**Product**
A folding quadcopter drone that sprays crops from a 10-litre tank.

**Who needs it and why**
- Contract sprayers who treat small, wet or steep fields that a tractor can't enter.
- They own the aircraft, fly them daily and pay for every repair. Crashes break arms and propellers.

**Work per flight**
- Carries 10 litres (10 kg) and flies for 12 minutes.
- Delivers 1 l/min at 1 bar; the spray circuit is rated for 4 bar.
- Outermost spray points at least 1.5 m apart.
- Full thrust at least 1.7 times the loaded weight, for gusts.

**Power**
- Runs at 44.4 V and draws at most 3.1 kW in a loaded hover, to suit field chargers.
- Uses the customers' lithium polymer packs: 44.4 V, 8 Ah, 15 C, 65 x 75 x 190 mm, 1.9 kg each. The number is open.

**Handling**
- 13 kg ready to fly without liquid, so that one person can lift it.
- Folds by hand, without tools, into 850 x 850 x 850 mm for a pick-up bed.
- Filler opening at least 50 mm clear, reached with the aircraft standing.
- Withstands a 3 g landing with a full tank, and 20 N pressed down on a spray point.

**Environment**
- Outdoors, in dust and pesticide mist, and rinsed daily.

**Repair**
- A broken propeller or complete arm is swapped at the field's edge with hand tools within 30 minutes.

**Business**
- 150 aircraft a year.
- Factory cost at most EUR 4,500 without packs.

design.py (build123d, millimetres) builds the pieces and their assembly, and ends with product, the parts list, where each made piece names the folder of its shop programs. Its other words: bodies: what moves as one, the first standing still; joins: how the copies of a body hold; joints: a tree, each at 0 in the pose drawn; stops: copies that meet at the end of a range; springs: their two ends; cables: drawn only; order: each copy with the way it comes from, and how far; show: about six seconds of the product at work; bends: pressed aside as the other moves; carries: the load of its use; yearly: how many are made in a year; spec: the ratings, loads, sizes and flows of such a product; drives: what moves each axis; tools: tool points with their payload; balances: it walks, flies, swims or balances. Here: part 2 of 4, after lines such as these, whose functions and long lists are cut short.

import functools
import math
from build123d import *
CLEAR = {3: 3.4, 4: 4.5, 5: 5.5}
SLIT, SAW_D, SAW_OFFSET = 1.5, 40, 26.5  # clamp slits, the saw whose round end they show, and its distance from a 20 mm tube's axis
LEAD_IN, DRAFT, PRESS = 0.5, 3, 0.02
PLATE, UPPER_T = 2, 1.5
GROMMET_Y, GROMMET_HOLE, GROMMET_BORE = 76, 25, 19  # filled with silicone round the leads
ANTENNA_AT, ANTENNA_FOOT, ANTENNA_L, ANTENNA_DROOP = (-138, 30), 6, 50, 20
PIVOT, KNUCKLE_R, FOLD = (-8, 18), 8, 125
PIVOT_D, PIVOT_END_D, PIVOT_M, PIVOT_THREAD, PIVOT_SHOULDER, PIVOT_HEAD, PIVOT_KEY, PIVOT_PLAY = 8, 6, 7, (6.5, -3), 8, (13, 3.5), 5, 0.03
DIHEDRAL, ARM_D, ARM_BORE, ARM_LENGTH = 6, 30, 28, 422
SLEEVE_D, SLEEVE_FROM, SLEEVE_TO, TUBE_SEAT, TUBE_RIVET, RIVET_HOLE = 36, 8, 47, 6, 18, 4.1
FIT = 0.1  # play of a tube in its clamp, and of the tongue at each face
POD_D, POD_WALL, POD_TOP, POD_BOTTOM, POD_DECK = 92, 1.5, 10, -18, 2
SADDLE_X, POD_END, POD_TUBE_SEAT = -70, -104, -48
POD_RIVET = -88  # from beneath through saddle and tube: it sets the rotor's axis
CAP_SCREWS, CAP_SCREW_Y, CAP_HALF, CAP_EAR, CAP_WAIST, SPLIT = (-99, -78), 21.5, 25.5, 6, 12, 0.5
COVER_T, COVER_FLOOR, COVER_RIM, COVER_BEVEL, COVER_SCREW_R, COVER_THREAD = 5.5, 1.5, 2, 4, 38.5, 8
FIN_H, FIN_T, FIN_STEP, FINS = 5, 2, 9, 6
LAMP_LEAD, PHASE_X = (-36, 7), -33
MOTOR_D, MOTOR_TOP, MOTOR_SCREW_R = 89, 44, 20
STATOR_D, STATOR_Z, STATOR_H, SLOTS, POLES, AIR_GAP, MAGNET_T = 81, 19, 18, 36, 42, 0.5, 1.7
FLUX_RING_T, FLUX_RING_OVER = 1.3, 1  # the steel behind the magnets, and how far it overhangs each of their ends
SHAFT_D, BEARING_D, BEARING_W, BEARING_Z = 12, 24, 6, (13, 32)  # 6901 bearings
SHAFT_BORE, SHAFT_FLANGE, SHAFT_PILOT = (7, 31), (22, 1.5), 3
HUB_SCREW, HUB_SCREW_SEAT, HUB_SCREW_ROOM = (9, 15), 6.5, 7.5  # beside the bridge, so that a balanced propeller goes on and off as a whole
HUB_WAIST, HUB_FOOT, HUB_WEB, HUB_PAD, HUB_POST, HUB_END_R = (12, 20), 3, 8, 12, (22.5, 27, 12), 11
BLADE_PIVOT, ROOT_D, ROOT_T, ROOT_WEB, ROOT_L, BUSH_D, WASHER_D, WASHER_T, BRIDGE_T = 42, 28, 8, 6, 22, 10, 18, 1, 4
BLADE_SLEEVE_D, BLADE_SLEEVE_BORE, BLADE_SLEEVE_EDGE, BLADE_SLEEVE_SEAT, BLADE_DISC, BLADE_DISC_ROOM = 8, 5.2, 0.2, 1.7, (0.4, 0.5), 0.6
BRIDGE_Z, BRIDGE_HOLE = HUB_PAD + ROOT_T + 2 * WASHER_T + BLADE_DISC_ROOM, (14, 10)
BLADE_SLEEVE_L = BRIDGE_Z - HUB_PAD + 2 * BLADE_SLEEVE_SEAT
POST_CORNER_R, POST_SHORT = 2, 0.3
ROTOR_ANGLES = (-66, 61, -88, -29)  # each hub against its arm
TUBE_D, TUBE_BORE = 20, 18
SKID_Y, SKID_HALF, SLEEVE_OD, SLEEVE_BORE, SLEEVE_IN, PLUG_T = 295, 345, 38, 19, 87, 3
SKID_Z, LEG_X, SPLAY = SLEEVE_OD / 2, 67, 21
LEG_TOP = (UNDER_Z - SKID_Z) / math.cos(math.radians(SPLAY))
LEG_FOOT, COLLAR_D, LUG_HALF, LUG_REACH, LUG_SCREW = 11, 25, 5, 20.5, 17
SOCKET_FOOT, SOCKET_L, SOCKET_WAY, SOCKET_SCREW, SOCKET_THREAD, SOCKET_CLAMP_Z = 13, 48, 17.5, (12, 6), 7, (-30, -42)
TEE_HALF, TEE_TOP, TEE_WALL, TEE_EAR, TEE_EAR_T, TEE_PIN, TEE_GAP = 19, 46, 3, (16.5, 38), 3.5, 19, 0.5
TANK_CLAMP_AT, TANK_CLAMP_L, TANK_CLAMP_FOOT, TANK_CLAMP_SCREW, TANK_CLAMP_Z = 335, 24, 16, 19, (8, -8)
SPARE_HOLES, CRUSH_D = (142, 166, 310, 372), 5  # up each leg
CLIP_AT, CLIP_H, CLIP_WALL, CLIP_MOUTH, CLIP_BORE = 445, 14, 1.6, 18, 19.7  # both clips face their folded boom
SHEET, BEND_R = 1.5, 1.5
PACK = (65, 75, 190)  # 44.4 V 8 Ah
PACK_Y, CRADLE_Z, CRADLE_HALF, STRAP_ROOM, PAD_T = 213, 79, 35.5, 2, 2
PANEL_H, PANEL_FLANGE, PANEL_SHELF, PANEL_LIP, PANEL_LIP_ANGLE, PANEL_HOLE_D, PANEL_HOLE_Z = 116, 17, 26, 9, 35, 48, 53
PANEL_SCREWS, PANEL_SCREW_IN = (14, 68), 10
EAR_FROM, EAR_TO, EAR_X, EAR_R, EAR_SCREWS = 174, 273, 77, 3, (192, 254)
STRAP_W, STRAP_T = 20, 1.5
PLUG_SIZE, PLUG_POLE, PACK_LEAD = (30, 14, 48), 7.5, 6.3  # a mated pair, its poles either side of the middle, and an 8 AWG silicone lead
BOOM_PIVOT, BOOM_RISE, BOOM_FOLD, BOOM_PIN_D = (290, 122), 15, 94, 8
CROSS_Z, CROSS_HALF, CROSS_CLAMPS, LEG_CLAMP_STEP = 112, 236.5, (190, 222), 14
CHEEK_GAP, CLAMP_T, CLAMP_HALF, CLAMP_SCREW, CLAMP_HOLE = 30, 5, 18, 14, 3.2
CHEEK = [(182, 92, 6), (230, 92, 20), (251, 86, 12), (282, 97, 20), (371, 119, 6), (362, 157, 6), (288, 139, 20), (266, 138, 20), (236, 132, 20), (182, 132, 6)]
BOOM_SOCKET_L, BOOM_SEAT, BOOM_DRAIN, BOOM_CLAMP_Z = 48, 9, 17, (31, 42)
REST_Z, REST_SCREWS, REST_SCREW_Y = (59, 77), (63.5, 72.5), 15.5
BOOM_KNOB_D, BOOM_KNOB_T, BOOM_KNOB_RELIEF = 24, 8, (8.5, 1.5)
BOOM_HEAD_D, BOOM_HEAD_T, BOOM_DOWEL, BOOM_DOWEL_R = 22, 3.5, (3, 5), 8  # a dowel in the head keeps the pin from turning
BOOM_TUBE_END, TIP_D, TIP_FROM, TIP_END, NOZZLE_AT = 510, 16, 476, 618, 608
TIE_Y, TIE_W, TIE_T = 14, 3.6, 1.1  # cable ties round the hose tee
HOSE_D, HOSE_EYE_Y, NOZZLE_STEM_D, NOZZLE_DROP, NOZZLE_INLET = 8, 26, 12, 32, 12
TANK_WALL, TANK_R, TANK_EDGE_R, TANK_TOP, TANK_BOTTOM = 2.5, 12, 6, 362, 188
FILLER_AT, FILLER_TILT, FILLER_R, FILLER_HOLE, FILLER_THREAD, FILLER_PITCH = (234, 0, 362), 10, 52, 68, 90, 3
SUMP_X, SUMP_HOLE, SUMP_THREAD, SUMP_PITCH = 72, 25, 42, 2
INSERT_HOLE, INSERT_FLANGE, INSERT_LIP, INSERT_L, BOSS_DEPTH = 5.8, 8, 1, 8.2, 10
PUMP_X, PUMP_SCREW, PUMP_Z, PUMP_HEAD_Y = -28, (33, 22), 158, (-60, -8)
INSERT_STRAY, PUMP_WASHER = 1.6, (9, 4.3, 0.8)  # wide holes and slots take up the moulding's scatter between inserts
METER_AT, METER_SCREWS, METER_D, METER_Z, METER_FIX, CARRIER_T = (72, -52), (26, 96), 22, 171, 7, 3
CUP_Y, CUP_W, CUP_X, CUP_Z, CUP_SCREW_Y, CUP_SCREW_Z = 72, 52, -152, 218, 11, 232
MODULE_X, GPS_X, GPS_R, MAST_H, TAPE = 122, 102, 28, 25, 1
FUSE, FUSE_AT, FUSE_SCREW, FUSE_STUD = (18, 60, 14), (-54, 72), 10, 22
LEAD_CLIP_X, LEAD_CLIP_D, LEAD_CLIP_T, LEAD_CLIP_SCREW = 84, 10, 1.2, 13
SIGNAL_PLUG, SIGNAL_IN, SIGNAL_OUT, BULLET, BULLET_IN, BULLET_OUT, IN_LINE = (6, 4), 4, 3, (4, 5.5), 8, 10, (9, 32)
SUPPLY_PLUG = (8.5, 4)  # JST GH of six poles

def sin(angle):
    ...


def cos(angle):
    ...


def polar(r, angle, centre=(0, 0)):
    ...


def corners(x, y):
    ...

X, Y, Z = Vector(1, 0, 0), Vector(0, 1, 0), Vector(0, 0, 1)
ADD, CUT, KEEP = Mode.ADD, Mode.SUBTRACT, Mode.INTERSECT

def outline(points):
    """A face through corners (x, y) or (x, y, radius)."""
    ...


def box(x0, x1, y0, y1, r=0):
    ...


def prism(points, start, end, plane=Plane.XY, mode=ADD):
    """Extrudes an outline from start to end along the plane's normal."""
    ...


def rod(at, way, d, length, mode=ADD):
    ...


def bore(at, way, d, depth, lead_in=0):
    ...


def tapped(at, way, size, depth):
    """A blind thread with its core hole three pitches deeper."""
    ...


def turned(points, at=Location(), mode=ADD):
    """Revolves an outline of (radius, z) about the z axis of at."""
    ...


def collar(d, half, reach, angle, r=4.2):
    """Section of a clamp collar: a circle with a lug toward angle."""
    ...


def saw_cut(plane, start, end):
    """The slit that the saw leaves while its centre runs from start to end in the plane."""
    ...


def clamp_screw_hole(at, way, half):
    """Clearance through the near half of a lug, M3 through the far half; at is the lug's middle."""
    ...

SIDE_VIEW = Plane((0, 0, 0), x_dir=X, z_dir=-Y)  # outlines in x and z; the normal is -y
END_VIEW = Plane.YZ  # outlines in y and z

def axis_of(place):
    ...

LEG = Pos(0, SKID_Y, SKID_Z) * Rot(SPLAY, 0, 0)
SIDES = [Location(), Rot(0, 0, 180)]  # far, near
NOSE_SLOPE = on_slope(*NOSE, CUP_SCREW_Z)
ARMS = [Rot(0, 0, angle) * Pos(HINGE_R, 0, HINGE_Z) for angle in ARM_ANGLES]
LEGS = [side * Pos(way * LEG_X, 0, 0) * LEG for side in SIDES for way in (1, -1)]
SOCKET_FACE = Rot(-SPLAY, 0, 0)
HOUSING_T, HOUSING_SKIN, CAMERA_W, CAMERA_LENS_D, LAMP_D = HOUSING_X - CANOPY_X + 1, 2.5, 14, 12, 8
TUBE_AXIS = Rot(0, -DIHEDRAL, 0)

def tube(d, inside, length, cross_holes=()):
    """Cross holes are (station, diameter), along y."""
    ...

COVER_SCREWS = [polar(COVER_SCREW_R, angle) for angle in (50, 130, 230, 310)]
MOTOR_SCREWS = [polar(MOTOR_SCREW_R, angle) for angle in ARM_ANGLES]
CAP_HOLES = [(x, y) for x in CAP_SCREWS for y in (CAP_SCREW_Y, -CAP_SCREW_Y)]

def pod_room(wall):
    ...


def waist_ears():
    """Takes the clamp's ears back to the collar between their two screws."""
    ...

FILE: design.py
def make_pod_cap():
    with BuildPart() as cap:
        with BuildSketch(END_VIEW.offset(POD_END)) as section:
            Circle(SLEEVE_D / 2 - 0.2)
            add(outline(box(-CAP_HALF, CAP_HALF, -5, CAP_EAR, 1)))
            fillet([v for v in section.vertices() if abs(v.Y - CAP_EAR) < 1e-6 and abs(v.X) < SLEEVE_D / 2], 3.1)
            add(outline(box(-30, 30, -30, SPLIT)), mode=CUT)
            Circle((ARM_D + FIT) / 2, mode=CUT)
        extrude(amount=SADDLE_X - 3 - POD_END)
        waist_ears()
        for x, y in CAP_HOLES:
            bore((x, y, 0), Z, CLEAR[3], 12)
    return cap.part


FIN_Y = [(k - (FINS - 1) / 2) * FIN_STEP for k in range(FINS)]


def make_pod_cover():
    """The controller's finned lid; its seat is z = 0."""
    with BuildPart() as cover:
        r = POD_D / 2
        turned([(0, 0), (r, 0), (r, COVER_BEVEL - COVER_T), (r - COVER_BEVEL, -COVER_T), (0, -COVER_T)])
        extrude(pod_room(COVER_RIM), amount=COVER_FLOOR - COVER_T + 1.5, mode=CUT)
        for x, y in ((31, 25), (38, 19), (19, 38)):  # the controller's seat, between the screws
            prism(box(-x, x, -y, y, 6), COVER_FLOOR - COVER_T, 0, mode=CUT)
        for y in FIN_Y:
            prism(box(-14, 24, y - FIN_T / 2, y + FIN_T / 2, FIN_T / 2), -COVER_T - FIN_H, -COVER_T)
        for x, y in COVER_SCREWS:
            bore((x, y, 0), -Z, CLEAR[3], COVER_T)
        bore((*LAMP_LEAD, 0), -Z, 4, COVER_T)
    return cover.part


def socket_at(at, way):
    """The mouth of a socket in an upright face, with its z axis looking out."""
    return Location(Plane(at, x_dir=Z.cross(way), z_dir=way))


def signal_socket(place, size=SIGNAL_PLUG):
    prism(box(-size[0] / 2, size[0] / 2, -size[1] / 2, size[1] / 2), -SIGNAL_IN, 0, Plane(place), CUT)


TERMINAL_X, TERMINAL_END = -8, 2
POWER_PORTS, (PULSE_PORT,) = [[socket_at((TERMINAL_X, y, 8.5), -X) for y in ys] for ys in ((6.5, -6.5), (0,))]
PHASE_PORTS = [socket_at((TERMINAL_END, y, 15.5), X) for y in (6, 0, -6)]


def make_controller():
    """Speed controller on the cover's floor: heat spreader, switches, board, processor, capacitors and a block of sockets."""
    with BuildPart() as esc:
        prism(box(-28, 28, -22, 22, 4), 0, 1.5)
        with Locations((0, 0, 1.5)), GridLocations(8, 14, 6, 3):
            Box(6, 9, 1.5, align=(Align.CENTER, Align.CENTER, Align.MIN))
        prism(box(-28, 28, -22, 22, 4), 3, 4.6)
        prism(box(4, 14, -5, 5), 4.6, 6)
        for y in (16, -16):
            rod((0, y, 9.4), X, 10, 24)
        prism(box(TERMINAL_X, TERMINAL_END, -10, 10), 4.6, 19)
        for place in POWER_PORTS + PHASE_PORTS:
            bore(place.position, -axis_of(place), BULLET[0], BULLET_IN)
        signal_socket(PULSE_PORT)
    return esc.part


def make_arm_lamp():
    with BuildPart() as lamp:
        prism(box(-56, -18, -11, 11, 6), -COVER_T - 11, -COVER_T)
        fillet(lamp.faces().sort_by(Axis.Z)[0].edges(), 4)
        prism(box(-55, -47, -8, 8, 3), -COVER_T, 0)
    return lamp.part


# Motor, in the pod's coordinates
HUB_D, STACK_D = 30, 52


def make_motor_base():
    with BuildPart() as base:
        seat, top = BEARING_D / 2, BEARING_Z[1] + BEARING_W
        turned([(seat, POD_TOP), (41, POD_TOP), (41, POD_TOP + 2), (24.5, POD_TOP + 3), (24.5, STATOR_Z), (HUB_D / 2, STATOR_Z), (HUB_D / 2, top), (seat, top),
                (seat, BEARING_Z[1]), (seat - 1.5, BEARING_Z[1]), (seat - 1.5, BEARING_Z[0] + BEARING_W), (seat, BEARING_Z[0] + BEARING_W)])
        for x, y in MOTOR_SCREWS:
            bore((x, y, POD_TOP), Z, 4, 7)
        bore((PHASE_X, 0, POD_TOP), Z, 12, 4)
    return base.part


def make_motor_stator():
    with BuildPart() as stator:
        with BuildSketch(Plane.XY.offset(STATOR_Z)):
            teeth = [(STACK_D / 2 + 2, -1.2), (STATOR_D / 2 - 1.5, -1.2), (STATOR_D / 2 - 0.1, -2.7), (STATOR_D / 2 - 0.1, 2.7), (STATOR_D / 2 - 1.5, 1.2), (STACK_D / 2 + 2, 1.2)]
            add(outline([(u * cos(a) - v * sin(a), u * sin(a) + v * cos(a)) for a in range(0, 360, 360 // SLOTS) for u, v in teeth]))
            Circle(HUB_D / 2, mode=CUT)
            with PolarLocations(20.5, 6):
                Circle(4, mode=CUT)
        extrude(amount=STATOR_H)
    return stator.part


def make_motor_windings():
    """One coil on each tooth, joined by the ring of their ends."""
    with BuildPart() as windings:
        root, tip, low, high = STACK_D / 2 + 2.5, STATOR_D / 2 - 1.7, STATOR_Z, STATOR_Z + STATOR_H
        coil = Solid.make_box(tip - root, 4.8, STATOR_H + 5, Plane((root, -2.4, low - 2.5))).cut(Solid.make_box(20, 2.4, STATOR_H, Plane((root - 1, -1.2, low))))
        turned(box(root - 1, 3 - PHASE_X, low - 3.5, low - 2))
        add([coil.rotate(Axis.Z, a) for a in range(0, 360, 360 // SLOTS)])
    return windings.part


YOKE_R = STATOR_D / 2 + AIR_GAP + MAGNET_T
YOKE_Z = (STATOR_Z - FLUX_RING_OVER, STATOR_Z + STATOR_H + FLUX_RING_OVER)


def make_motor_bell():
    """Bored for the flux ring, and recessed on top for the shaft's flange."""
    with BuildPart() as bell:
        r, s, seat, top = MOTOR_D / 2, SHAFT_D / 2, YOKE_R + FLUX_RING_T, MOTOR_TOP
        turned([(0, BEARING_Z[1] + BEARING_W), (s + 1.5, BEARING_Z[1] + BEARING_W), (s + 1.5, top - 5.5), (21, top - 5.5), (24, top - 2), (YOKE_R, top - 2.5),
                (YOKE_R, YOKE_Z[1]), (seat, YOKE_Z[1]), (seat, POD_TOP + 1), (r, POD_TOP + 1), (r, top - 1.5), (r - 1.5, top), (0, top)])
        bore((0, 0, top), -Z, SHAFT_D - PRESS, top - POD_TOP)
        bore((0, 0, top), -Z, *SHAFT_FLANGE)
        for x, y in corners(*HUB_SCREW):
            bore((x, y, top), -Z, 4, 5.5)
    return bell.part


def make_motor_shaft():
    """Pressed into the bell, with its flange between bell and hub; its end stands proud as the hub's pilot."""
    with BuildPart() as shaft:
        s, foot, tip = SHAFT_D / 2, POD_TOP - 0.5, MOTOR_TOP + SHAFT_PILOT
        turned([(0, foot), (s, foot), (s, BEARING_Z[0] - 1.25), (5, BEARING_Z[0] - 1.25), (5, BEARING_Z[0]), (s, BEARING_Z[0]), (s, tip - LEAD_IN), (s - LEAD_IN, tip), (0, tip)])
        rod((0, 0, MOTOR_TOP), -Z, *SHAFT_FLANGE)
        bore((0, 0, foot), Z, *SHAFT_BORE)
    return shaft.part


def make_motor_flux_ring():
    """Bonded into the bell; it carries the flux from each magnet to the next."""
    with BuildPart() as ring:
        turned(box(YOKE_R, YOKE_R + FLUX_RING_T, *YOKE_Z))
    return ring.part


def make_motor_magnets():
    with BuildPart() as magnets:
        turned(box(YOKE_R - 0.3, YOKE_R, *YOKE_Z))
        with Locations((0, 0, STATOR_Z + STATOR_H / 2)), PolarLocations(YOKE_R - MAGNET_T / 2 - 0.05, POLES):
            Box(MAGNET_T - 0.1, 5, STATOR_H)
    return magnets.part


# Propeller hub
def make_blade_hub():
    (inner, outer, half), (x, y), r = HUB_POST, HUB_WAIST, HUB_END_R
    with BuildPart() as hub:
        quarter = [(x + 2, y, 6), (inner + 1, half + 1, 10), (BLADE_PIVOT + r, r, r - 1)]
        side = [(-u, v, radius) for u, v, radius in quarter[::-1]] + quarter
        prism(side + [(u, -v, radius) for u, v, radius in side[::-1]], HUB_FOOT, HUB_PAD)
        prism(box(-x - 1, x + 1, 0.5 - y, y - 0.5, 4), 0, HUB_FOOT)
        prism(box(-inner, inner, -y, y), HUB_WEB, HUB_PAD, mode=CUT)
        for way in (1, -1):
            prism(box(*sorted((way * inner, way * outer)), -half, half, POST_CORNER_R), HUB_PAD, BRIDGE_Z - POST_SHORT)
            bore((way * BLADE_PIVOT, 0, HUB_PAD), -Z, BLADE_SLEEVE_D, BLADE_SLEEVE_SEAT)
            bore((way * BLADE_PIVOT, 0, HUB_PAD), -Z, 5, HUB_PAD)
        bore((0, 0, 0), Z, SHAFT_D + 0.05, HUB_WEB, LEAD_IN)
        for at in corners(*HUB_SCREW):
            bore((*at, 0), Z, CLEAR[4], HUB_WEB)
            bore((*at, HUB_SCREW_SEAT), Z, HUB_SCREW_ROOM, HUB_WEB)
    return hub.part


def make_blade_bridge():
    with BuildPart() as bridge:
        with BuildSketch():
            SlotCenterToCenter(2 * BLADE_PIVOT, 2 * HUB_END_R)
            with Locations((BLADE_PIVOT, 0), (-BLADE_PIVOT, 0)):
                Circle(CLEAR[5] / 2, mode=CUT)
            with Locations((BRIDGE_HOLE[0], 0), (-BRIDGE_HOLE[0], 0)):
                Circle(BRIDGE_HOLE[1] / 2, mode=CUT)
        extrude(amount=BRIDGE_T)
        rod((0, 0, BRIDGE_T), Z, 8, 1.5)
        for way in (1, -1):
            bore((way * BLADE_PIVOT, 0, 0), Z, BLADE_SLEEVE_D, BLADE_SLEEVE_SEAT)
    return bridge.part


def make_blade_sleeve():
    with BuildPart() as sleeve:
        r, inside, edge = (BLADE_SLEEVE_D - PIVOT_PLAY) / 2, BLADE_SLEEVE_BORE / 2, BLADE_SLEEVE_EDGE
        turned([(inside, 0), (r - edge, 0), (r, edge), (r, BLADE_SLEEVE_L - edge), (r - edge, BLADE_SLEEVE_L), (inside, BLADE_SLEEVE_L)])
    return sleeve.part


# Landing gear
def make_leg_socket():
    """A wedge foot under the plate, with a slit collar for the leg."""
    with BuildPart() as socket:
        prism(box(-LUG_REACH, 16, -13.5, 13.5, 8), -SOCKET_FOOT, 8)
        prism(box(-30, 30, -30, 30), 0, 20, Plane(SOCKET_FACE), CUT)
        extrude(Pos(0, 0, -SOCKET_L) * collar(COLLAR_D, LUG_HALF, LUG_REACH, 180), amount=SOCKET_L - SOCKET_FOOT, dir=Z)
        bore((0, 0, -SOCKET_L), Z, TUBE_D + FIT, SOCKET_L - SOCKET_FOOT, LEAD_IN)
        bore((0, 0, -SOCKET_FOOT), Z, SOCKET_WAY, 25)
        saw_cut(SIDE_VIEW, (-SAW_OFFSET, -SOCKET_FOOT - SAW_D / 2 - 1), (-SAW_OFFSET, -SOCKET_L - 25))
        for z in SOCKET_CLAMP_Z:
            clamp_screw_hole((-LUG_SCREW, 0, z), Y, LUG_HALF + 1)
        for x, y in corners(*SOCKET_SCREW):
            tapped((SOCKET_FACE * Pos(x, y, 0)).position, -axis_of(SOCKET_FACE), 3, SOCKET_THREAD)
    return socket.part


def make_leg():
    holes = [(z - LEG_FOOT, CLEAR[3]) for z in (TEE_PIN, *SPARE_HOLES)] + [(z - LEG_FOOT, CRUSH_D + FIT) for z in EAR_SCREWS]
    return tube(TUBE_D, TUBE_BORE, LEG_TOP - SOCKET_FOOT - LEG_FOOT, holes)


def tee_troughs(beyond):
    """The room for the skid (along x) and the leg (along y)."""
    return [Solid.make_cylinder((TUBE_D + FIT) / 2, 2 * (TEE_HALF + beyond), Plane((-TEE_HALF - beyond, 0, 0), z_dir=X)),
            Solid.make_cylinder((TUBE_D + FIT) / 2, TEE_TOP + beyond, Plane((0, 0, 0), z_dir=Y))]


TEE_SEAT = TUBE_D / 2 + TEE_WALL + 1.5
TEE_ENDS = [(-TEE_HALF, -20), (TEE_HALF, -20), (TEE_HALF, 20), (30, 20), (30, TEE_TOP), (-30, TEE_TOP), (-30, 20), (-TEE_HALF, 20)]


def make_tee_half():
    with BuildPart() as half:
        d = TUBE_D + 2 * TEE_WALL
        rod((-TEE_HALF, 0, 0), X, d, 2 * TEE_HALF)
        rod((0, 0, 0), Y, d - 0.6, TEE_TOP)
        x, y = TEE_EAR
        web = [(-TEE_HALF + 1, 11), (TEE_HALF - 1, 11), (13.5, 22, 10), (13.5, y - 8, 3), (x + 5, y - 4, 4), (x + 5, y + 4, 4), (12, TEE_TOP - 1)]
        extrude(outline(web + [(-u, *rest) for u, *rest in web[:1:-1]]), amount=TEE_GAP + TEE_EAR_T, taper=DRAFT)
        for pin in (0, TEE_PIN):  # a bolt through each tube
            add(Solid.make_cone(3.8, 3.5, TEE_SEAT - 8, Plane((0, pin, 8))))
        extrude(outline(TEE_ENDS), amount=20, taper=DRAFT, mode=KEEP)
        add(tee_troughs(1), mode=CUT)
        prism(box(-50, 50, -50, 50), -20, TEE_GAP, mode=CUT)
        for at in ((x, y), (-x, y), (0, 0), (0, TEE_PIN)):
            bore((*at, 0), Z, CLEAR[3], 20)
    return half.part


def make_skid():
    return tube(TUBE_D, TUBE_BORE, 2 * (SKID_HALF - PLUG_T), [(SKID_HALF - PLUG_T + way * LEG_X, CLEAR[3]) for way in (1, -1)])


def make_skid_sleeve():
    return tube(SLEEVE_OD, SLEEVE_BORE, SKID_HALF - SLEEVE_IN)


def make_skid_plug():
    with BuildPart() as plug:
        sleeve = TUBE_BORE / 2 - 1.2
        turned([(0, 0), (sleeve - 1.2, 0), (sleeve - 1.2, -11), (sleeve, -11), (sleeve, 0), (TUBE_D / 2, 0), (TUBE_D / 2, PLUG_T, 1.2), (0, PLUG_T)])
        for k in range(1, 5):  # ribs, as they lie bent in the tube
            turned(box(sleeve - 0.5, TUBE_BORE / 2, -2.4 * k, 0.9 - 2.4 * k))
    return plug.part


def make_tank_clamp():
    with BuildPart() as clamp:
        with BuildSketch(Plane.XY.offset(-TANK_CLAMP_L / 2)):
            add(collar(COLLAR_D, LUG_HALF, LUG_REACH, 90))
            reach = -TANK_CLAMP_SCREW - 5.5
            add(outline([(reach, -TANK_CLAMP_FOOT, 1), (6, -TANK_CLAMP_FOOT, 3), polar(COLLAR_D / 2, -35), (0, 0), (-7, 4 - TANK_CLAMP_FOOT), (reach, 4 - TANK_CLAMP_FOOT, 1)]))
            add(outline([(-COLLAR_D / 2, 0), (-COLLAR_D / 2, 4 - TANK_CLAMP_FOOT, 2.7), (-18, 4 - TANK_CLAMP_FOOT), (-18, -14), (0, -14), (0, 0)]))
            Circle((TUBE_D + FIT) / 2, mode=CUT)
            Rectangle(SLIT, 30, align=(Align.CENTER, Align.MIN), mode=CUT)
        extrude(amount=TANK_CLAMP_L)
        for z in TANK_CLAMP_Z:
            clamp_screw_hole((0, LUG_SCREW, z), X, LUG_HALF + 1)
        bore((-TANK_CLAMP_SCREW, -TANK_CLAMP_FOOT, 0), Y, CLEAR[4], 5)
    return clamp.part


# Boom
BRACKETS = [side * Pos(way * LEG_X, 0, 0) for side, way in zip(SIDES, (-1, 1))]
BOOM = Pos(0, *BOOM_PIVOT) * Rot(BOOM_RISE - 90, 0, 0)
LEG_CROSS = (CROSS_Z - SKID_Z) / cos(SPLAY)
SPLIT_CLAMPS = [Pos(0, y, CROSS_Z) * Rot(90, 0, 0) for y in CROSS_CLAMPS] + [LEG * Pos(0, 0, LEG_CROSS + z) for z in (LEG_CLAMP_STEP, -LEG_CLAMP_STEP)]
CHEEK_HOLES = [(place * Pos(0, y, 0)).position for place in SPLIT_CLAMPS for y in (CLAMP_SCREW, -CLAMP_SCREW)] + [(BOOM * Pos(0, REST_SCREW_Y, z)).position for z in REST_SCREWS]
STOWED = LEG.inverse() * Pos(0, *BOOM_PIVOT) * Rot(BOOM_RISE - 90 + BOOM_FOLD, 0, 0)
CLIP_JAW = Pos(0, 0, -CLIP_AT) * STOWED * Pos(0, 0, (CLIP_AT - STOWED.position.Z) / axis_of(STOWED).Z)


def make_cheek():
    with BuildPart() as cheek:
        with BuildSketch():
            add(outline(CHEEK))
            with Locations([(p.Y, p.Z) for p in CHEEK_HOLES]):
                Circle(CLEAR[3] / 2, mode=CUT)
            with Locations(BOOM_PIVOT):
                Circle((BOOM_PIN_D + 0.1) / 2, mode=CUT)
                with Locations((0, -BOOM_DOWEL_R)):
                    Circle((BOOM_DOWEL[0] + 0.2) / 2, mode=CUT)
        extrude(amount=PLATE)
    return cheek.part


def make_clamp_half():
    with BuildPart() as half:
        with BuildSketch(Plane.XY.offset(-CLAMP_T / 2)):
            add(outline(box(SPLIT, CHEEK_GAP / 2, -CLAMP_HALF, CLAMP_HALF)))
            Circle(TUBE_D / 2, mode=CUT)
        extrude(amount=CLAMP_T)
        for y in (CLAMP_SCREW, -CLAMP_SCREW):
            bore((0, y, 0), X, CLAMP_HOLE, CHEEK_GAP)
    return half.part


def make_boom_socket():
    r, half = COLLAR_D / 2, CHEEK_GAP / 2 - FIT / 2
    with BuildPart() as socket:
        prism([(-r - 0.3, -r - 0.3, r + 0.3), (r + 0.3, -r - 0.3, r + 0.3), (r + 0.3, 4, 8), (LUG_REACH, r - 2), (LUG_REACH, r), (-r - 0.3, r)], -half, half, END_VIEW)
        extrude(Pos(0, 0, r) * collar(COLLAR_D, LUG_HALF, LUG_REACH, 90), amount=BOOM_SOCKET_L - r, dir=Z)
        bore((0, 0, BOOM_SOCKET_L), -Z, TUBE_D + FIT, BOOM_SOCKET_L - BOOM_SEAT, LEAD_IN)
        bore((0, 0, BOOM_SEAT), -Z, BOOM_DRAIN, BOOM_SEAT + COLLAR_D)
        saw_cut(END_VIEW, (SAW_OFFSET, r + SAW_D / 2 + 1), (SAW_OFFSET, BOOM_SOCKET_L + 25))
        for z in BOOM_CLAMP_Z:
            clamp_screw_hole((0, LUG_SCREW, z), X, LUG_HALF + 1)
        bore((half, 0, 0), -X, BOOM_PIN_D + 0.1, 2 * half, LEAD_IN)
    return socket.part


def make_boom_rest():
    """The saddle between the cheeks' tips in which the spread boom lies."""
    with BuildPart() as rest:
        with BuildSketch(Plane.XY.offset(REST_Z[0])):
            add(outline(box(-CHEEK_GAP / 2, CHEEK_GAP / 2, 2, REST_SCREW_Y + 5)))
            Circle(TUBE_D / 2, mode=CUT)
        extrude(amount=REST_Z[1] - REST_Z[0])
        for z in REST_SCREWS:
            bore((-CHEEK_GAP / 2, REST_SCREW_Y, z), X, CLEAR[3], CHEEK_GAP)
    return rest.part


PIN_GRIP = CHEEK_GAP + 2 * PLATE


def make_boom_pin():
    """Its plain shank bears in both cheeks; the thread beyond them has a nylon patch, which keeps the eased knob on."""
    with BuildPart() as pin:
        r, shank, tip = BOOM_HEAD_D / 2, BOOM_PIN_D / 2, PIN_GRIP + BOOM_KNOB_T
        turned([(0, -BOOM_HEAD_T), (r - 1, -BOOM_HEAD_T), (r, 1 - BOOM_HEAD_T), (r, 0), (shank, 0), (shank, tip - 0.8), (shank - 0.8, tip), (0, tip)])
        bore((0, -BOOM_DOWEL_R, 0), -Z, BOOM_DOWEL[0] - PRESS, BOOM_HEAD_T)
    return pin.part


def make_boom_knob():
    with BuildPart() as knob:
        r, inside = BOOM_KNOB_D / 2, BOOM_PIN_D / 2
        turned([(inside, 0), (r, 0), (r, BOOM_KNOB_T - 1), (r - 1, BOOM_KNOB_T), (inside, BOOM_KNOB_T)])
        bore((0, 0, 0), Z, *BOOM_KNOB_RELIEF)
    return knob.part


def plastic_collar(inside, outside, z0, z1, angle, screw_z):
    """A slit ring with a lug toward angle, which a screw and nut draw shut."""
    turn = Rot(0, 0, angle)
    extrude(Pos(0, 0, z0) * collar(outside, LUG_HALF, outside / 2 + 8.5, angle, 1.5), amount=z1 - z0, dir=Z)
    bore((0, 0, z0), Z, inside, z1 - z0)
    prism(box(0, outside, -SLIT / 2, SLIT / 2), z0, z1, Plane(turn), CUT)
    screw = collar_screw(outside, angle, screw_z)
    bore(screw.position + axis_of(screw), -axis_of(screw), CLEAR[3], 2 * LUG_HALF + 2)


def collar_screw(outside, angle, z):
    return Rot(0, 0, angle) * Pos(outside / 2 + 4, LUG_HALF, z) * Rot(-90, 0, 0)


COUPLER_D, COUPLER_STEP, HANGER_D = 26, 16, 24
NOZZLE = Pos(0, 0, NOZZLE_AT) * Rot(90 - BOOM_RISE, 0, 0) * Pos(0, -3, -NOZZLE_DROP)  # upright, its shoulder at the origin
NOZZLE_SCREW = NOZZLE * Pos(0, 10, 7) * Rot(-90, 0, 0)


def make_boom_coupler():
    """Clamps the thin tip tube to the boom tube, and carries the hose in an eye."""
    with BuildPart() as coupler:
        plastic_collar(TIP_D + FIT, COUPLER_D, 0, COUPLER_STEP, -90, COUPLER_STEP / 2)
        plastic_collar(TUBE_D + FIT, COUPLER_D, -COUPLER_STEP, 0, -90, -COUPLER_STEP / 2)
        prism([(-5, 11.5), (5, 11.5), (8, HOSE_EYE_Y + 8, 7), (-8, HOSE_EYE_Y + 8, 7)], -10, -4)
        bore((0, HOSE_EYE_Y, -12), Z, HOSE_D + 2, 12)
    return coupler.part


def make_nozzle_hanger():
    with BuildPart() as hanger:
        prism(box(-9, 9, -10, 10, 6), 0, NOZZLE_DROP - 6, Plane(NOZZLE))
        plastic_collar(TIP_D + FIT, HANGER_D, NOZZLE_AT - 10, NOZZLE_AT + 8, 180, NOZZLE_AT)
        prism([(9, -7), (18, -5, 3), (18, 5, 3), (9, 7)], NOZZLE_AT - 10, NOZZLE_AT + 8)
        bore((0, 0, NOZZLE_AT - 20), Z, TIP_D + FIT, 40)
        bore(NOZZLE.position, axis_of(NOZZLE), NOZZLE_STEM_D + 0.3, 15)
        bore(NOZZLE_SCREW.position, -axis_of(NOZZLE_SCREW), CLEAR[4], 10)
    return hanger.part


CLIP_EAR = TUBE_D / 2 + 6


def make_boom_clip():
    """A strap that is screwed tight round the leg; its sprung jaw takes the folded boom."""
    reach, r, t = CLIP_JAW.position.Y, (TUBE_D + FIT) / 2, CLIP_WALL
    with BuildPart() as clip:
        with BuildSketch(Plane.XY.offset(-CLIP_H / 2)):
            with Locations((0, 0), (0, reach)):
                Circle(r + t)
            add(outline(box(-SLIT / 2 - t, SLIT / 2 + t, -CLIP_EAR - 4, 0, 0.5)))
            add(outline(box(-3 - t, 3 + t, 0, reach)))
            add(outline(box(-3, 3, r + t, reach - r - t)), mode=CUT)
            add(outline(box(-SLIT / 2, SLIT / 2, -2 * TUBE_D, 0)), mode=CUT)
            Circle(r, mode=CUT)
            half = CLIP_MOUTH / 2
            add(outline([(-half - t, reach + 4), (half + t, reach + 4), (half + t + 3, reach + 14), (-half - t - 3, reach + 14)]))
            add(outline([(-half, reach), (half, reach), (half, reach + 5), (half + 3, reach + 14), (-half - 3, reach + 14), (-half, reach + 5)]), mode=CUT)
        extrude(amount=CLIP_H)
        bore((CLIP_JAW * Pos(0, 0, -CLIP_H)).position, axis_of(CLIP_JAW), CLIP_BORE, 2 * CLIP_H)
        bore((-5, -CLIP_EAR, 0), X, CLEAR[3], 10)
    return clip.part


NOZZLE_PORT, NOZZLE_CAP_Z = (0, -22, -NOZZLE_INLET), -42


LUG_Z, TIP_FLANGE = (-7, -4), (-14, -12)


def make_nozzle_body():
    """Stem, push-fit inlet, anti-drip valve and the two lugs of the quarter-turn cap; y points outward."""
    with BuildPart() as body:
        turned([(0, 14), (NOZZLE_STEM_D / 2, 14), (NOZZLE_STEM_D / 2, 0), (10, 0), (10, NOZZLE_CAP_Z), (8, NOZZLE_CAP_Z), (8, NOZZLE_CAP_Z - 12), (0, NOZZLE_CAP_Z - 12)])
        rod((0, 0, -NOZZLE_INLET), -Y, 15, 22)
        turned([(0, 0), (8, 0), (8, 14), (10.5, 14), (10.5, 28, 3), (0, 28)], Pos(4, 0, -31) * Rot(90, 0, 20))
        with Locations((0, 0, -28)), PolarLocations(10, 3, 50, 120):
            Box(2, 2, 26)
        prism(box(-3, 3, -12, 12), *[NOZZLE_CAP_Z + z for z in LUG_Z])
        hose_seat(Vector(NOZZLE_PORT), -Y)
        bore(NOZZLE_PORT, Y, 5, 26)
        bore((0, 0, -NOZZLE_INLET), -Z, 5, 60)
        bore((0, NOZZLE_STEM_D / 2, 7), -Y, 4, 10)
    return body.part


def make_nozzle_cap():
    with BuildPart() as cap:
        turned([(8, 0), (15, 0), (15, -14), (11, -17), (11, -23), (6, -23), (6, TIP_FLANGE[0]), (8, TIP_FLANGE[0])])
        for way in (1, -1):  # wings
            prism([(way * 13, 0), (way * 17, 0), (way * 21, -12, 2), (way * 21, -24, 2), (way * 14, -24), (way * 10.5, -16)], -2, 2, SIDE_VIEW)
        prism(box(-3, 3, -16, 16), *LUG_Z, mode=CUT)
        prism(box(-7, 7, -2, 2), TIP_FLANGE[0] - 3, TIP_FLANGE[0], mode=CUT)
    return cap.part


def make_nozzle_tip():
    with BuildPart() as tip:
        low, high = TIP_FLANGE
        turned([(2.5, high), (7.5, high), (7.5, low), (6, low), (6, -27), (4, -31), (0.6, -31), (0.6, -27), (2.5, -25)])
        for way in (1, -1):  # keys that set the fan across the flight path
            prism(box(*sorted((way * 5, way * 7)), -2, 2), low - 3, low)
        prism([(0, -28.5), (2, -32), (-2, -32)], -7, 7, SIDE_VIEW, CUT)
    return tip.part


# Battery cradle
def bent_strip(points, t=SHEET, r=BEND_R):
    """Outline of a strip of thickness t whose right-hand face runs through points, with inside bend radius r."""
    points = [Vector(*p) for p in points]
    ways = [(b - a).normalized() for a, b in zip(points, points[1:])]
    right, left = [], []
    for here, before, after in zip(points, ways[:1] + ways, ways + ways[-1:]):
        turn, normal = before.cross(after).Z, Z.cross((before + after).normalized())
        there = here + normal * (t / normal.dot(Z.cross(after)))
        radii = [(), ()] if abs(turn) < 1e-6 else [(r + t,), (r,)][::1 if turn > 0 else -1]
        right.append((here.X, here.Y, *radii[0]))
        left.append((there.X, there.Y, *radii[1]))
    return right + left[::-1]


PANEL_HALF = CRADLE_HALF + 2 * SHEET
PANEL_FACE = PACK[1] / 2 + STRAP_ROOM + SHEET  # from the pack's middle
PANEL_BODY, FLANGE_Z = PANEL_HALF - 2 * SHEET - 1, (7, PANEL_SCREWS[1] + 8)
CRADLES = [side * Pos(0, PACK_Y, CRADLE_Z) for side in SIDES]
SIDE_SCREWS = [(way * (PANEL_FACE - PANEL_SCREW_IN), z) for way in (1, -1) for z in PANEL_SCREWS]

def make_cradle_panel():
    """Its outer face is y = 0, its underside z = 0: a shelf for the pack, a flange to each side and a flared lip."""
    with BuildPart() as panel:
        prism(bent_strip([(-PANEL_SHELF, 0), (0, 0), (0, PANEL_H), polar(PANEL_LIP, 90 - PANEL_LIP_ANGLE, (0, PANEL_H))]), -PANEL_BODY, PANEL_BODY, END_VIEW)
        prism(bent_strip([(PANEL_HALF, -PANEL_FLANGE), (PANEL_HALF, 0), (-PANEL_HALF, 0), (-PANEL_HALF, -PANEL_FLANGE)]), *FLANGE_Z)
        bore((0, 0, PANEL_HOLE_Z), -Y, PANEL_HOLE_D, SHEET)
        for z in PANEL_SCREWS:
            bore((-PANEL_HALF, -PANEL_SCREW_IN, z), X, CLEAR[3], 2 * PANEL_HALF)
    return panel.part


EAR_Y = TUBE_D / 2  # the ear lies on the leg's outer side
WEB_Y = EAR_Y - BEND_R
CLINCH_HOLE = 3  # flush-head studs leave the pack a smooth wall


def on_leg(y, z):
    """A cradle's (y, z) as (outward, up) from the leg's foot."""
    p = (LEG.inverse() * Pos(0, PACK_Y + y, CRADLE_Z + z)).position
    return p.Y, p.Z


def side_web():
    """Outline and window of a cradle's side, outward and up along the leg."""
    edge, low = PANEL_FACE - SHEET - BEND_R - 0.5, BEND_R + SHEET + 1
    web = [(*on_leg(-edge, low), 2), (*on_leg(edge, low), 2), (*on_leg(edge, FLANGE_Z[1] - 2), 2), (WEB_Y - 3, EAR_FROM - 10, 2), (WEB_Y - 3, EAR_FROM, 2), (WEB_Y, EAR_FROM),
           (WEB_Y, EAR_TO), (-24, EAR_TO, 3)]
    window = [(*on_leg(y, z), 6) for y, z in ((-20, 14), (20, 14), (20, 62), (-20, 128))]
    return web, window


def cradle_side(hand):
    web, window = side_web()
    with BuildPart() as side:
        faces = sorted((hand * CRADLE_HALF, hand * (CRADLE_HALF + SHEET)))
        prism(web, *faces, END_VIEW)
        strip = bent_strip([(CRADLE_HALF + SHEET, WEB_Y - 1), (CRADLE_HALF + SHEET, EAR_Y), (EAR_X, EAR_Y)])
        prism([(hand * x, *rest) for x, *rest in strip], EAR_FROM, EAR_TO)
        fillet(side.edges().filter_by(Axis.Y).group_by(Axis.X)[-1 if hand > 0 else 0], EAR_R)
        prism(window, *faces, END_VIEW, CUT)
        for y, z in SIDE_SCREWS:
            bore((faces[0], *on_leg(y, z)), X, CLINCH_HOLE, SHEET)
        for z in EAR_SCREWS:
            bore((hand * LEG_X, EAR_Y, z), Y, CLEAR[3], SHEET)
    return side.part


def make_cradle_side_right():
    return cradle_side(1)


def make_cradle_side_left():
    return cradle_side(-1)


GUARD = [(0, 0, 1), (14, 0, 1), (10, 35, 2), (0, 35, 1)]


def make_corner_guard():
    with BuildPart() as guard:
        prism(GUARD, 0, 1)
    return guard.part


PACK_TOP = SHEET + PAD_T + PACK[2]


def make_pack():
    with BuildPart() as pack:
        prism(box(-PACK[0] / 2, PACK[0] / 2, -PACK[1] / 2, PACK[1] / 2, 4), 0, PACK[2])
        fillet(pack.faces().sort_by(Axis.Z)[-1].edges(), 3)
    return pack.part


def make_strap():
    """Over the pack, out through each panel's round hole and back up onto itself."""
    with BuildPart() as strap:
        inner, under = PACK[1] / 2, PANEL_HOLE_Z + math.sqrt((PANEL_HOLE_D / 2) ** 2 - (STRAP_W / 2) ** 2) - STRAP_T
        outer = PANEL_FACE + 0.4
        half = [(inner, PACK_TOP), (inner, under), (outer + STRAP_T, under), (outer + 9, PANEL_H + 8), (inner + 2 * STRAP_T + 1.5, PANEL_H + 36)]
        prism(bent_strip([(-y, z) for y, z in half[::-1]] + half, STRAP_T, 0.3), -STRAP_W / 2, STRAP_W / 2, END_VIEW)
    return strap.part


def make_battery_plug():
    """A mated AS150U pair."""
    x, y, z = (size / 2 for size in PLUG_SIZE)
    with BuildPart() as plug:
        prism([(-x, -y, 1), (x, -y, 4), (x, y, 4), (-x, y, 1)], -z, z)
        for rib in (-17, -13, 13, 17):  # grip ribs
            prism(box(3 - x, x - 5, -y - 0.5, y + 0.5), rib - 0.6, rib + 0.6)
    return plug.part


def module(x, y, z, r=3):
    with BuildPart() as part:
        prism(box(-x / 2, x / 2, -y / 2, y / 2, r), 0, z)
    return part.part


CONTROLLER = (36, 23)  # half its length and width
CONTROLLER_PORTS = {name: socket_at((x, y, 10), Vector(*way)) for name, x, y, way in [
    *[(f"arm {n}", x, y, (math.copysign(1, x), 0)) for n, (x, y) in enumerate(corners(CONTROLLER[0], 16), 1)],
    ("tail camera", CONTROLLER[0], 0, (1, 0)), ("nose camera", -CONTROLLER[0], 0, (-1, 0)), ("power", CONTROLLER[0], 8, (1, 0)), ("radio", -CONTROLLER[0], -8, (-1, 0)),
    ("compass", CONTROLLER[0], -8, (1, 0)), ("pump", 10, CONTROLLER[1], (0, 1)), ("meter", 18, -CONTROLLER[1], (0, -1)), ("status", 10, -CONTROLLER[1], (0, -1))]}


def make_flight_controller():
    with BuildPart() as unit:
        x, y = CONTROLLER
        prism(box(-x, x, -13, 13, 2), 0, 4)
        prism(box(-x, x, -y, y, 3), 4, 18)
        chamfer(unit.faces().sort_by(Axis.Z)[-1].edges(), 2)
        for name, place in CONTROLLER_PORTS.items():
            signal_socket(place, SUPPLY_PLUG if name == "power" else SIGNAL_PLUG)
    return unit.part


def make_signal_plug(sizes=SIGNAL_PLUG):
    """With its latch on top; the socket's mouth is z = 0."""
    with BuildPart() as plug:
        x, y = (size / 2 + 0.02 for size in sizes)
        prism(box(-x, x, -y, y), -SIGNAL_IN, SIGNAL_OUT)
        prism(box(-1.5, 1.5, y, y + 0.8), 0.3, SIGNAL_OUT)
    return plug.part


def make_bullet_plug():
    with BuildPart() as plug:
        pin, sleeve = BULLET[0] / 2 + 0.02, BULLET[1] / 2
        turned([(0, -BULLET_IN), (pin, -BULLET_IN, 1), (pin, 0), (sleeve, 0), (sleeve, BULLET_OUT, 0.7), (0, BULLET_OUT)])
    return plug.part


def make_in_line_plug():
    """A mated pair with its screw ring."""
    with BuildPart() as plug:
        r, half = IN_LINE[0] / 2, IN_LINE[1] / 2
        turned([(0, -half), (r - 1, -half), (r - 0.5, -4), (r, -4), (r, 4), (r - 0.5, 4), (r - 1, half), (0, half)])
    return plug.part


def make_lead_clip():
    """A P-clip as screwed shut; the leads run along y."""
    with BuildPart() as clip:
        r = LEAD_CLIP_D / 2 + LEAD_CLIP_T
        rod((0, -5, r), Y, 2 * r, 10)
        prism([(0, -5), (LEAD_CLIP_SCREW + 5, -5, 4), (LEAD_CLIP_SCREW + 5, 5, 4), (0, 5)], 0, 2 * LEAD_CLIP_T)
        bore((0, -5, r), Y, LEAD_CLIP_D, 10)
        bore((LEAD_CLIP_SCREW, 0, 0), Z, 4.4, 2 * LEAD_CLIP_T)
    return clip.part


def make_antenna():
    """Its foot is stuck under the plate at z = 0; the whip droops outward along x."""
    with BuildPart() as antenna:
        turned([(0, PLATE + 2), (ANTENNA_FOOT / 2, PLATE + 2), (ANTENNA_FOOT / 2, 0), (6, 0), (5, -11, 3), (0, -11)])
        turned([(0, 0), (3, 0), (2, 14), (2, ANTENNA_L, 1.5), (0, ANTENNA_L)], Pos(0, 0, -6) * Rot(0, 90 + ANTENNA_DROOP, 0))
    return antenna.part


def make_power_socket(w, high):
    """An XT60 or XT30 board socket lying down; its mouth is x = 0."""
    with BuildPart() as socket:
        prism(box(-w / 2, w / 2, 0, high, 0.8), -w, 0, END_VIEW)
        prism(box(1 - w / 2, w / 2 - 1, 1, high - 1, 0.8), -w / 2, 0, END_VIEW, CUT)
    return socket.part


def make_power_plug(w, high):
    with BuildPart() as plug:
        prism(box(-w / 2, w / 2, 0.1, high, 0.8), 0, 0.8 * w, END_VIEW)
        prism(box(0.98 - w / 2, w / 2 - 0.98, 0.98, high - 0.98, 0.8), -w / 2, 0, END_VIEW)
    return plug.part


def make_fuse():
    with BuildPart() as holder:
        add(module(*FUSE))
        for y in (FUSE_SCREW, -FUSE_SCREW):
            bore((0, y, 0), Z, 3, 7)
    return holder.part


def make_gps():
    with BuildPart() as unit:
        turned([(0, 0), (GPS_R, 0), (GPS_R, 10, 3), (GPS_R - 8, 15, 6), (0, 15)])
    return unit.part


CAMERA_PORT = Pos(0, 0, -6) * Rot(0, 180, 90)


def make_camera():
    with BuildPart() as camera:
        prism(box(-CAMERA_W / 2, CAMERA_W / 2, -CAMERA_W / 2, CAMERA_W / 2), -6, 0)
        turned([(0, 0), (CAMERA_LENS_D / 2, 0), (CAMERA_LENS_D / 2, 3), (3, 4), (0, 4)])
        signal_socket(CAMERA_PORT)
    return camera.part


def make_head_lamp():
    with BuildPart() as lamp:
        turned([(0, -4), (5.5, -4), (5.5, 0), (LAMP_D / 2, 0), (LAMP_D / 2, 3.5, 1.5), (0, 3.5)])
    return lamp.part


GROMMET_D, GROMMET_FLANGE = 31, 2


def make_grommet():
    """Its groove takes the plate below z = 0."""
    with BuildPart() as grommet:
        with Locations((0, 0, GROMMET_FLANGE / 2), (0, 0, -PLATE - GROMMET_FLANGE / 2)):
            Cylinder(GROMMET_D / 2, GROMMET_FLANGE)
        fillet(grommet.edges(), 0.4 * GROMMET_FLANGE)
        with Locations((0, 0, -PLATE / 2)):
            Cylinder(GROMMET_HOLE / 2, PLATE)
        bore((0, 0, GROMMET_FLANGE), -Z, GROMMET_BORE, PLATE + 2 * GROMMET_FLANGE)
        fillet(grommet.edges().filter_by(GeomType.CIRCLE).filter_by(lambda e: abs(e.radius - GROMMET_BORE / 2) < 0.01), 0.2 * GROMMET_FLANGE)
    return grommet.part


# Spray circuit
SPIGOT_H, CAP_D, CAP_H, SUMP_CAP_D, SUMP_H = 19, 104, 22, 50, 20
GASKET_T, GASKET_GAP, STRAINER_RIM, FILLER_MOUTH = 2, 1.7, (24, 1.5), (78, 16)


def spigot(hole, thread, pitch, flange, height, seat):
    """Spin-welded to the tank at z = 0, on a flat ring over 10 mm wide, with a pilot in its hole."""
    with BuildPart() as part:
        r, core, inside = thread / 2, thread / 2 - 0.7 * pitch, hole / 2 - 2.5
        turned([(inside, -TANK_WALL), (hole / 2 - 0.1, -TANK_WALL), (hole / 2 - 0.1, 0), (flange / 2, 0), (flange / 2, 2), (core, 2), (core, 2 + 1.6 * pitch),
                (r, 2 + 1.6 * pitch), (r, height - 1.5), (r - 1.5, height), (inside, height)])
        bore((0, 0, height), -Z, *seat)
    return part.part


def make_filler_spigot():
    return spigot(FILLER_HOLE, FILLER_THREAD, FILLER_PITCH, FILLER_THREAD + 2, SPIGOT_H, FILLER_MOUTH)


def make_sump_spigot():
    return spigot(SUMP_HOLE, SUMP_THREAD, SUMP_PITCH, SUMP_THREAD + 4, SUMP_H, STRAINER_RIM)


def make_filler_cap():
    """Its gasket's seat is z = 0."""
    with BuildPart() as cap:
        r, low = CAP_D / 2, 3.5 - CAP_H
        turned([(1, 0), (FILLER_THREAD / 2, 0), (FILLER_THREAD / 2, low), (r, low), (r - 1, 3.5, 2.5), (r - 9, 3.5), (r - 11, 2.5), (12, 2.5), (11, 5, 1), (1, 5)])
        with Locations((0, 0, -3)), PolarLocations(r + 15, 12):  # finger scallops
            Cylinder(18, 18, mode=CUT)
        with Locations((0, 0, 2.7)), PolarLocations(27, 6):
            Box(31, 2, 1.4)
    return cap.part


def make_sump_cap():
    """Its gasket's seat is z = 0; the G1/4 port takes the elbow."""
    with BuildPart() as cap:
        r = SUMP_CAP_D / 2
        turned([(ELBOW_D / 2, 0), (SUMP_THREAD / 2, 0), (SUMP_THREAD / 2, -14), (r - 1, -14), (r - 1, 7, 2), (ELBOW_D / 2, 7)])
        with Locations((0, 0, -5)), PolarLocations(r - 1, 24):
            Box(2, 2.5, 18)
    return cap.part


def make_strainer():
    with BuildPart() as strainer:
        r, rim = SUMP_HOLE / 2 - 2.7, STRAINER_RIM[0] / 2 - 0.2
        turned([(r - 1, 0), (rim, 0), (rim, STRAINER_RIM[1]), (r, STRAINER_RIM[1]), (r, 44), (0, 44), (0, 43), (r - 1, 43)])
        with Locations((0, 0, 31)), PolarLocations(r, 8):  # windows without their mesh
            Box(4, 3.5, 18, mode=CUT)
    return strainer.part


ELBOW_D, ELBOW_AXIS, ELBOW_REACH, FITTING_D = 13.16, 15.5, 21, 15  # G1/4


def push_fit(at, way, length):
    """A push-in port for the hose, with its mouth at at + way x length."""
    rod(at, way, FITTING_D, length)


def hose_seat(mouth, way):
    bore(mouth, -way, HOSE_D + 0.2, 12)
    bore(mouth, -way, HOSE_D + 2, 3)


def make_elbow():
    with BuildPart() as elbow:
        rod((0, 0, -7), Z, ELBOW_D, 7)
        hexagon(16, 0, 5.5)
        rod((0, 0, 5.5), Z, FITTING_D - 1, ELBOW_AXIS - 5.5)
        with Locations((0, 0, ELBOW_AXIS)):
            Sphere(FITTING_D / 2 + 0.3)
        push_fit((0, 0, ELBOW_AXIS), Y, ELBOW_REACH)
        hose_seat((0, ELBOW_REACH, ELBOW_AXIS), Y)
        bore((0, 0, -7), Z, 5.6, ELBOW_AXIS + 10)
        bore((0, 0, ELBOW_AXIS), Y, 5, ELBOW_REACH)
    return elbow.part


def make_hose_tee():
    with BuildPart() as tee:
        push_fit((0, -ELBOW_REACH, 0), Y, 2 * ELBOW_REACH)
        rod((0, 0, 0), X, FITTING_D - 0.5, ELBOW_REACH)
        for y in (9.5, -9.5):  # mounting eyes
            rod((9.5, y, -5), Z, 6.5, 10)
            bore((9.5, y, -5), Z, 3.2, 10)
        for way in (X, Y, -Y):
            hose_seat(way * ELBOW_REACH, way)
        bore((0, -ELBOW_REACH, 0), Y, 5.6, 2 * ELBOW_REACH)
        bore((0, 0, 0), X, 5, ELBOW_REACH)
    return tee.part


def cable_tie(d):
    """Drawn tight round a tube along y and what lies on its +x side, d across."""
    beside, lean = ((TUBE_D + d) / 2, 0), math.degrees(math.acos((TUBE_D - d) / (TUBE_D + d)))
    with BuildPart() as tie:
        with BuildSketch(SIDE_VIEW):
            add(outline(box(-2.5, 2.5, -TUBE_D / 2 - 4.5, 0, 0.5)))
            for t, mode in ((TIE_T, ADD), (0, CUT)):
                big, small = TUBE_D / 2 + t, d / 2 + t
                add(outline([polar(big, lean), polar(big, -lean), polar(small, -lean, beside), polar(small, lean, beside)]), mode=mode)
                Circle(big, mode=mode)
                with Locations(beside):
                    Circle(small, mode=mode)
        extrude(amount=TIE_W / 2, both=True)
    return tie.part


def make_hose_collar():
    with BuildPart() as part:
        r = HOSE_D / 2
        turned([(r + 0.1, -3), (r + 1, -3), (r + 1, 0), (6.5, 0), (6.5, 2), (r + 0.1, 2)])
    return part.part


def make_insert():
    """Knurled and headed: what is screwed on bears on the head, not on the plastic."""
    with BuildPart() as insert:  # its 6.3 mm knurl melts into the wall of the hole, and is left off
        turned([(2, -INSERT_L), (INSERT_HOLE / 2 + 0.02, -INSERT_L), (INSERT_HOLE / 2 + 0.02, 0), (INSERT_FLANGE / 2, 0), (INSERT_FLANGE / 2, INSERT_LIP), (2, INSERT_LIP)])
    return insert.part


PUMP_FOOT, PUMP_END = TANK_BOTTOM - INSERT_LIP, 58
PUMP_IN, PUMP_OUT = Vector(0, PUMP_HEAD_Y[0] - 12, PUMP_Z - 8), Vector(40, -42, PUMP_Z - 12)


def make_pump():
    """Diaphragm head toward -y, motor toward +y, foot on the tank's inserts."""
    with BuildPart() as pump:
        y0, y1 = PUMP_HEAD_Y
        prism(box(-PUMP_SCREW[0] - 6, PUMP_SCREW[0] + 6, -PUMP_SCREW[1] - 7, PUMP_SCREW[1] + 7, 6), PUMP_FOOT - 3, PUMP_FOOT)
        prism(box(-27, 27, PUMP_Z - 25, PUMP_FOOT - 2, 7), -y1, -y0, SIDE_VIEW)
        turned([(0, y1), (26.5, y1), (26.5, y1 + 6), (25, y1 + 6), (25, PUMP_END - 3), (22, PUMP_END), (0, PUMP_END)], Pos(0, 0, PUMP_Z) * Rot(-90, 0, 0))
        for x, z in corners(20, 18):
            rod((x, y0, PUMP_Z + z), -Y, 6, 2)
        push_fit(PUMP_IN + Y * 12, -Y, 12)
        push_fit(PUMP_OUT - X * 14, X, 14)
        hose_seat(PUMP_IN, -Y)
        hose_seat(PUMP_OUT, X)
        bore((0, y0 + 8, PUMP_Z), Y, 34, 30)  # crank case
        bore((0, y0 + 8, PUMP_Z), Y, 6.1, PUMP_END - y0 - 12)
        bore((0, y1 + 10, PUMP_Z), Y, 31, 40)  # stator bore
        bore(PUMP_IN, Y, 5, 22)
        bore(PUMP_OUT, -X, 5, 34)
        for x, y in corners(*PUMP_SCREW):
            bore((x, y, PUMP_FOOT), -Z, 4 + INSERT_STRAY, 3)
    return pump.part


def make_pump_rotor():
    with BuildPart() as rotor:
        y0, y1 = PUMP_HEAD_Y
        rod((0, y0 + 12, 0), Y, 6, PUMP_END - y0 - 16.1)
        rod((0, y1 + 10.1, 0), Y, 30, 39.8)
        rod((0, y0 + 18, 1.5), Y, 20, 9)  # the eccentric that works the diaphragm
    return rotor.part


SUNK_HEAD = 6.72  # ISO 10642 M3


def make_meter_plate():
    with BuildPart() as plate:
        a, b = [x - METER_AT[0] for x in METER_SCREWS]
        with BuildSketch() as plan:
            with Locations(((a + b) / 2, 0)):
                SlotCenterToCenter(b - a, 16)
            Circle(METER_D / 2 + 6)
            fillet([v for v in plan.vertices() if abs(math.hypot(v.X, v.Y) - METER_D / 2 - 6) < 0.01 and abs(abs(v.Y) - 8) < 0.01], 8)
            with Locations((b, 0)):
                Circle(CLEAR[4] / 2, mode=CUT)
            with Locations((a, 0)):
                SlotCenterToCenter(2 * INSERT_STRAY, CLEAR[4], mode=CUT)
        extrude(amount=CARRIER_T)
        with Locations((METER_FIX, 0, CARRIER_T), (-METER_FIX, 0, CARRIER_T)):
            CounterSinkHole(CLEAR[3] / 2, SUNK_HEAD / 2, counter_sink_angle=90)
    return plate.part


METER_TOP = PUMP_FOOT - CARRIER_T
METER_PORTS = [Vector(x, -26, METER_Z - METER_TOP) for x in (7, -7)]


def make_flow_meter():
    with BuildPart() as meter:
        turned([(0, 0), (METER_D / 2 + 2, 0), (METER_D / 2 + 2, -20, 3), (0, -20)])
        for way in (1, -1):
            bore((way * METER_FIX, 0, 0), -Z, 3, 6.5)
        bore((0, 0, -17), Z, 20, 9)
        for port in METER_PORTS:
            rod(port, Y, 12.5, 18)
            hose_seat(port, -Y)
            bore(port, Y, 5, 24)
    return meter.part


def make_tank_cup():
    """An open bracket under the tank's nose, on two inserts."""
    with BuildPart() as cup:
        seat = Plane(NOSE_SLOPE * Pos(0, 0, INSERT_LIP))
        prism(box(CUP_X, CUP_X + 62, -CUP_W / 2, CUP_W / 2, 10), CUP_Z, CUP_Z + 60)
        prism(box(CUP_X + 2.5, CUP_X + 59, 2.5 - CUP_W / 2, CUP_W / 2 - 2.5, 8), CUP_Z, CUP_Z + 60, mode=CUT)
        prism(box(CUP_X, CUP_X + 62, -0.8, 0.8), CUP_Z + 2, CUP_Z + 60)  # ribs
        prism(box(CUP_X + 35, CUP_X + 36.6, -CUP_W / 2, CUP_W / 2), CUP_Z + 2, CUP_Z + 60)
        prism(box(-40, 40, -CUP_W, CUP_W), 0, 3, seat)
        prism(box(-100, 100, -100, 100), -80, 0, seat, CUT)
        prism(box(CUP_X, CUP_X + 62, -CUP_W / 2, CUP_W / 2, 10), CUP_Z, CUP_Z + 60, mode=KEEP)
        with BuildSketch(seat), Locations((0, CUP_SCREW_Y), (0, -CUP_SCREW_Y)):
            SlotCenterToCenter(INSERT_STRAY, CLEAR[4], rotation=90)
        extrude(amount=3, mode=CUT)
    return cup.part


# Standard fasteners
def hexagon(across, z0, z1, mode=ADD):
    prism([polar(across / math.sqrt(3), a) for a in range(0, 360, 60)], z0, z1, mode=mode)


@functools.cache
def make_screw(kind, d, length):
    """ISO 4762 cap screw or ISO 7380 button screw."""
    head, high = {"ISO4762": (1.5 * d + 1, d), "ISO7380": (1.9 * d, 0.55 * d)}[kind]
    top = head / 2 - 0.3 if kind == "ISO4762" else 0.45 * d
    with BuildPart() as screw:
        turned([(0, -length), (0.38 * d, -length), (d / 2, 0.12 * d - length), (d / 2, 0), (head / 2, 0), (head / 2, high - 0.3 if kind == "ISO4762" else 0.25 * high), (top, high), (0, high)])
        hexagon(0.7 * d, high * 0.45, high, CUT)
    return screw.part


def make_sunk_screw():
    with BuildPart() as screw:
        turned([(0, -8), (1.5, -8), (1.5, 1.5 - SUNK_HEAD / 2), (SUNK_HEAD / 2, 0), (0, 0)])
        hexagon(2, -1.2, 0, CUT)
    return screw.part


def make_lock_nut(d):
    across, high, total = {3: (5.5, 2.4, 4), 4: (7, 3.2, 5)}[d]
    with BuildPart() as nut:
        hexagon(across, 0, high)
        rod((0, 0, high), Z, across - 0.4, total - high)
        bore((0, 0, 0), Z, d, total)
    return nut.part


RIVET_GRIP, RIVET_MANDREL = 4, 2.45


def make_rivet_body():
    """Dome-head blind rivet 4 x 8 as set."""
    with BuildPart() as body:
        r, back = RIVET_MANDREL / 2, -RIVET_GRIP
        turned([(r, 1.7), (2.7, 1.4), (4.2, 0.6), (4.2, 0), (2, 0), (2, back), (2.6, back - 0.3), (2.9, back - 1.6), (2.2, back - 4), (r, back - 4)])
    return body.part


def make_rivet_mandrel():
    with BuildPart() as mandrel:
        r, tail = RIVET_MANDREL / 2, -RIVET_GRIP - 4
        turned([(0, 0.5), (r, 0.5), (r, tail), (1.85, tail), (1.85, tail - 1.6, 1), (0, tail - 1.6)])
    return mandrel.part


def make_pin(d, length):
    with BuildPart() as pin:
        rod((0, 0, 0), Z, d, length)
    return pin.part


# Where the copies stand
def each(frames, *places):
    return [frame * place for frame in frames for place in places]


def facing(at, way):
    return Location(Plane(at, z_dir=way))


FLIP, TO_X, TO_Y, BACK_Y = Rot(180, 0, 0), Rot(0, 90, 0), Rot(-90, 0, 0), Rot(90, 0, 0)
HALF_TURNS = (Location(), Rot(0, 0, 180))
TUBES = each(ARMS, TUBE_AXIS)
RIVET_SEAT = SLEEVE_D / 2 - 0.2
RIVETS = each(TUBES, *[facing((TUBE_RIVET, way * RIVET_SEAT, 0), Y * way) for way in (1, -1)], facing((ARM_LENGTH + POD_RIVET, 0, -RIVET_SEAT), -Z))
PIVOTS = each(ARMS, Pos(*PIVOT, 0))
PODS = each(TUBES, Pos(ARM_LENGTH, 0, 0))
COVERS = each(PODS, Pos(0, 0, POD_BOTTOM))
SPEED_CONTROLLERS = each(COVERS, Pos(0, 0, COVER_FLOOR - COVER_T))
ROTORS = [pod * Rot(0, 0, angle) for pod, angle in zip(PODS, ROTOR_ANGLES)]
HUBS = each(ROTORS, Pos(0, 0, MOTOR_TOP))
PADS = each(HUBS, *[turn * Pos(BLADE_PIVOT, 0, HUB_PAD) for turn in HALF_TURNS])
BLADES = each(PADS, Pos(0, 0, WASHER_T + ROOT_T / 2))
TAIL_LEGS = [LEGS[0], LEGS[3]]
TEES = each(LEGS, BACK_Y, Rot(0, 0, 180) * BACK_Y)
SKIDS = each(SIDES, Pos(0, SKID_Y, SKID_Z))
TANK_CLAMPS = [leg * Pos(0, 0, TANK_CLAMP_AT) * Rot(0, 180 * (k % 2), 0) for k, leg in enumerate(LEGS)]
BOOMS = each(BRACKETS, BOOM)
COUPLERS = each(BOOMS, Pos(0, 0, BOOM_TUBE_END))
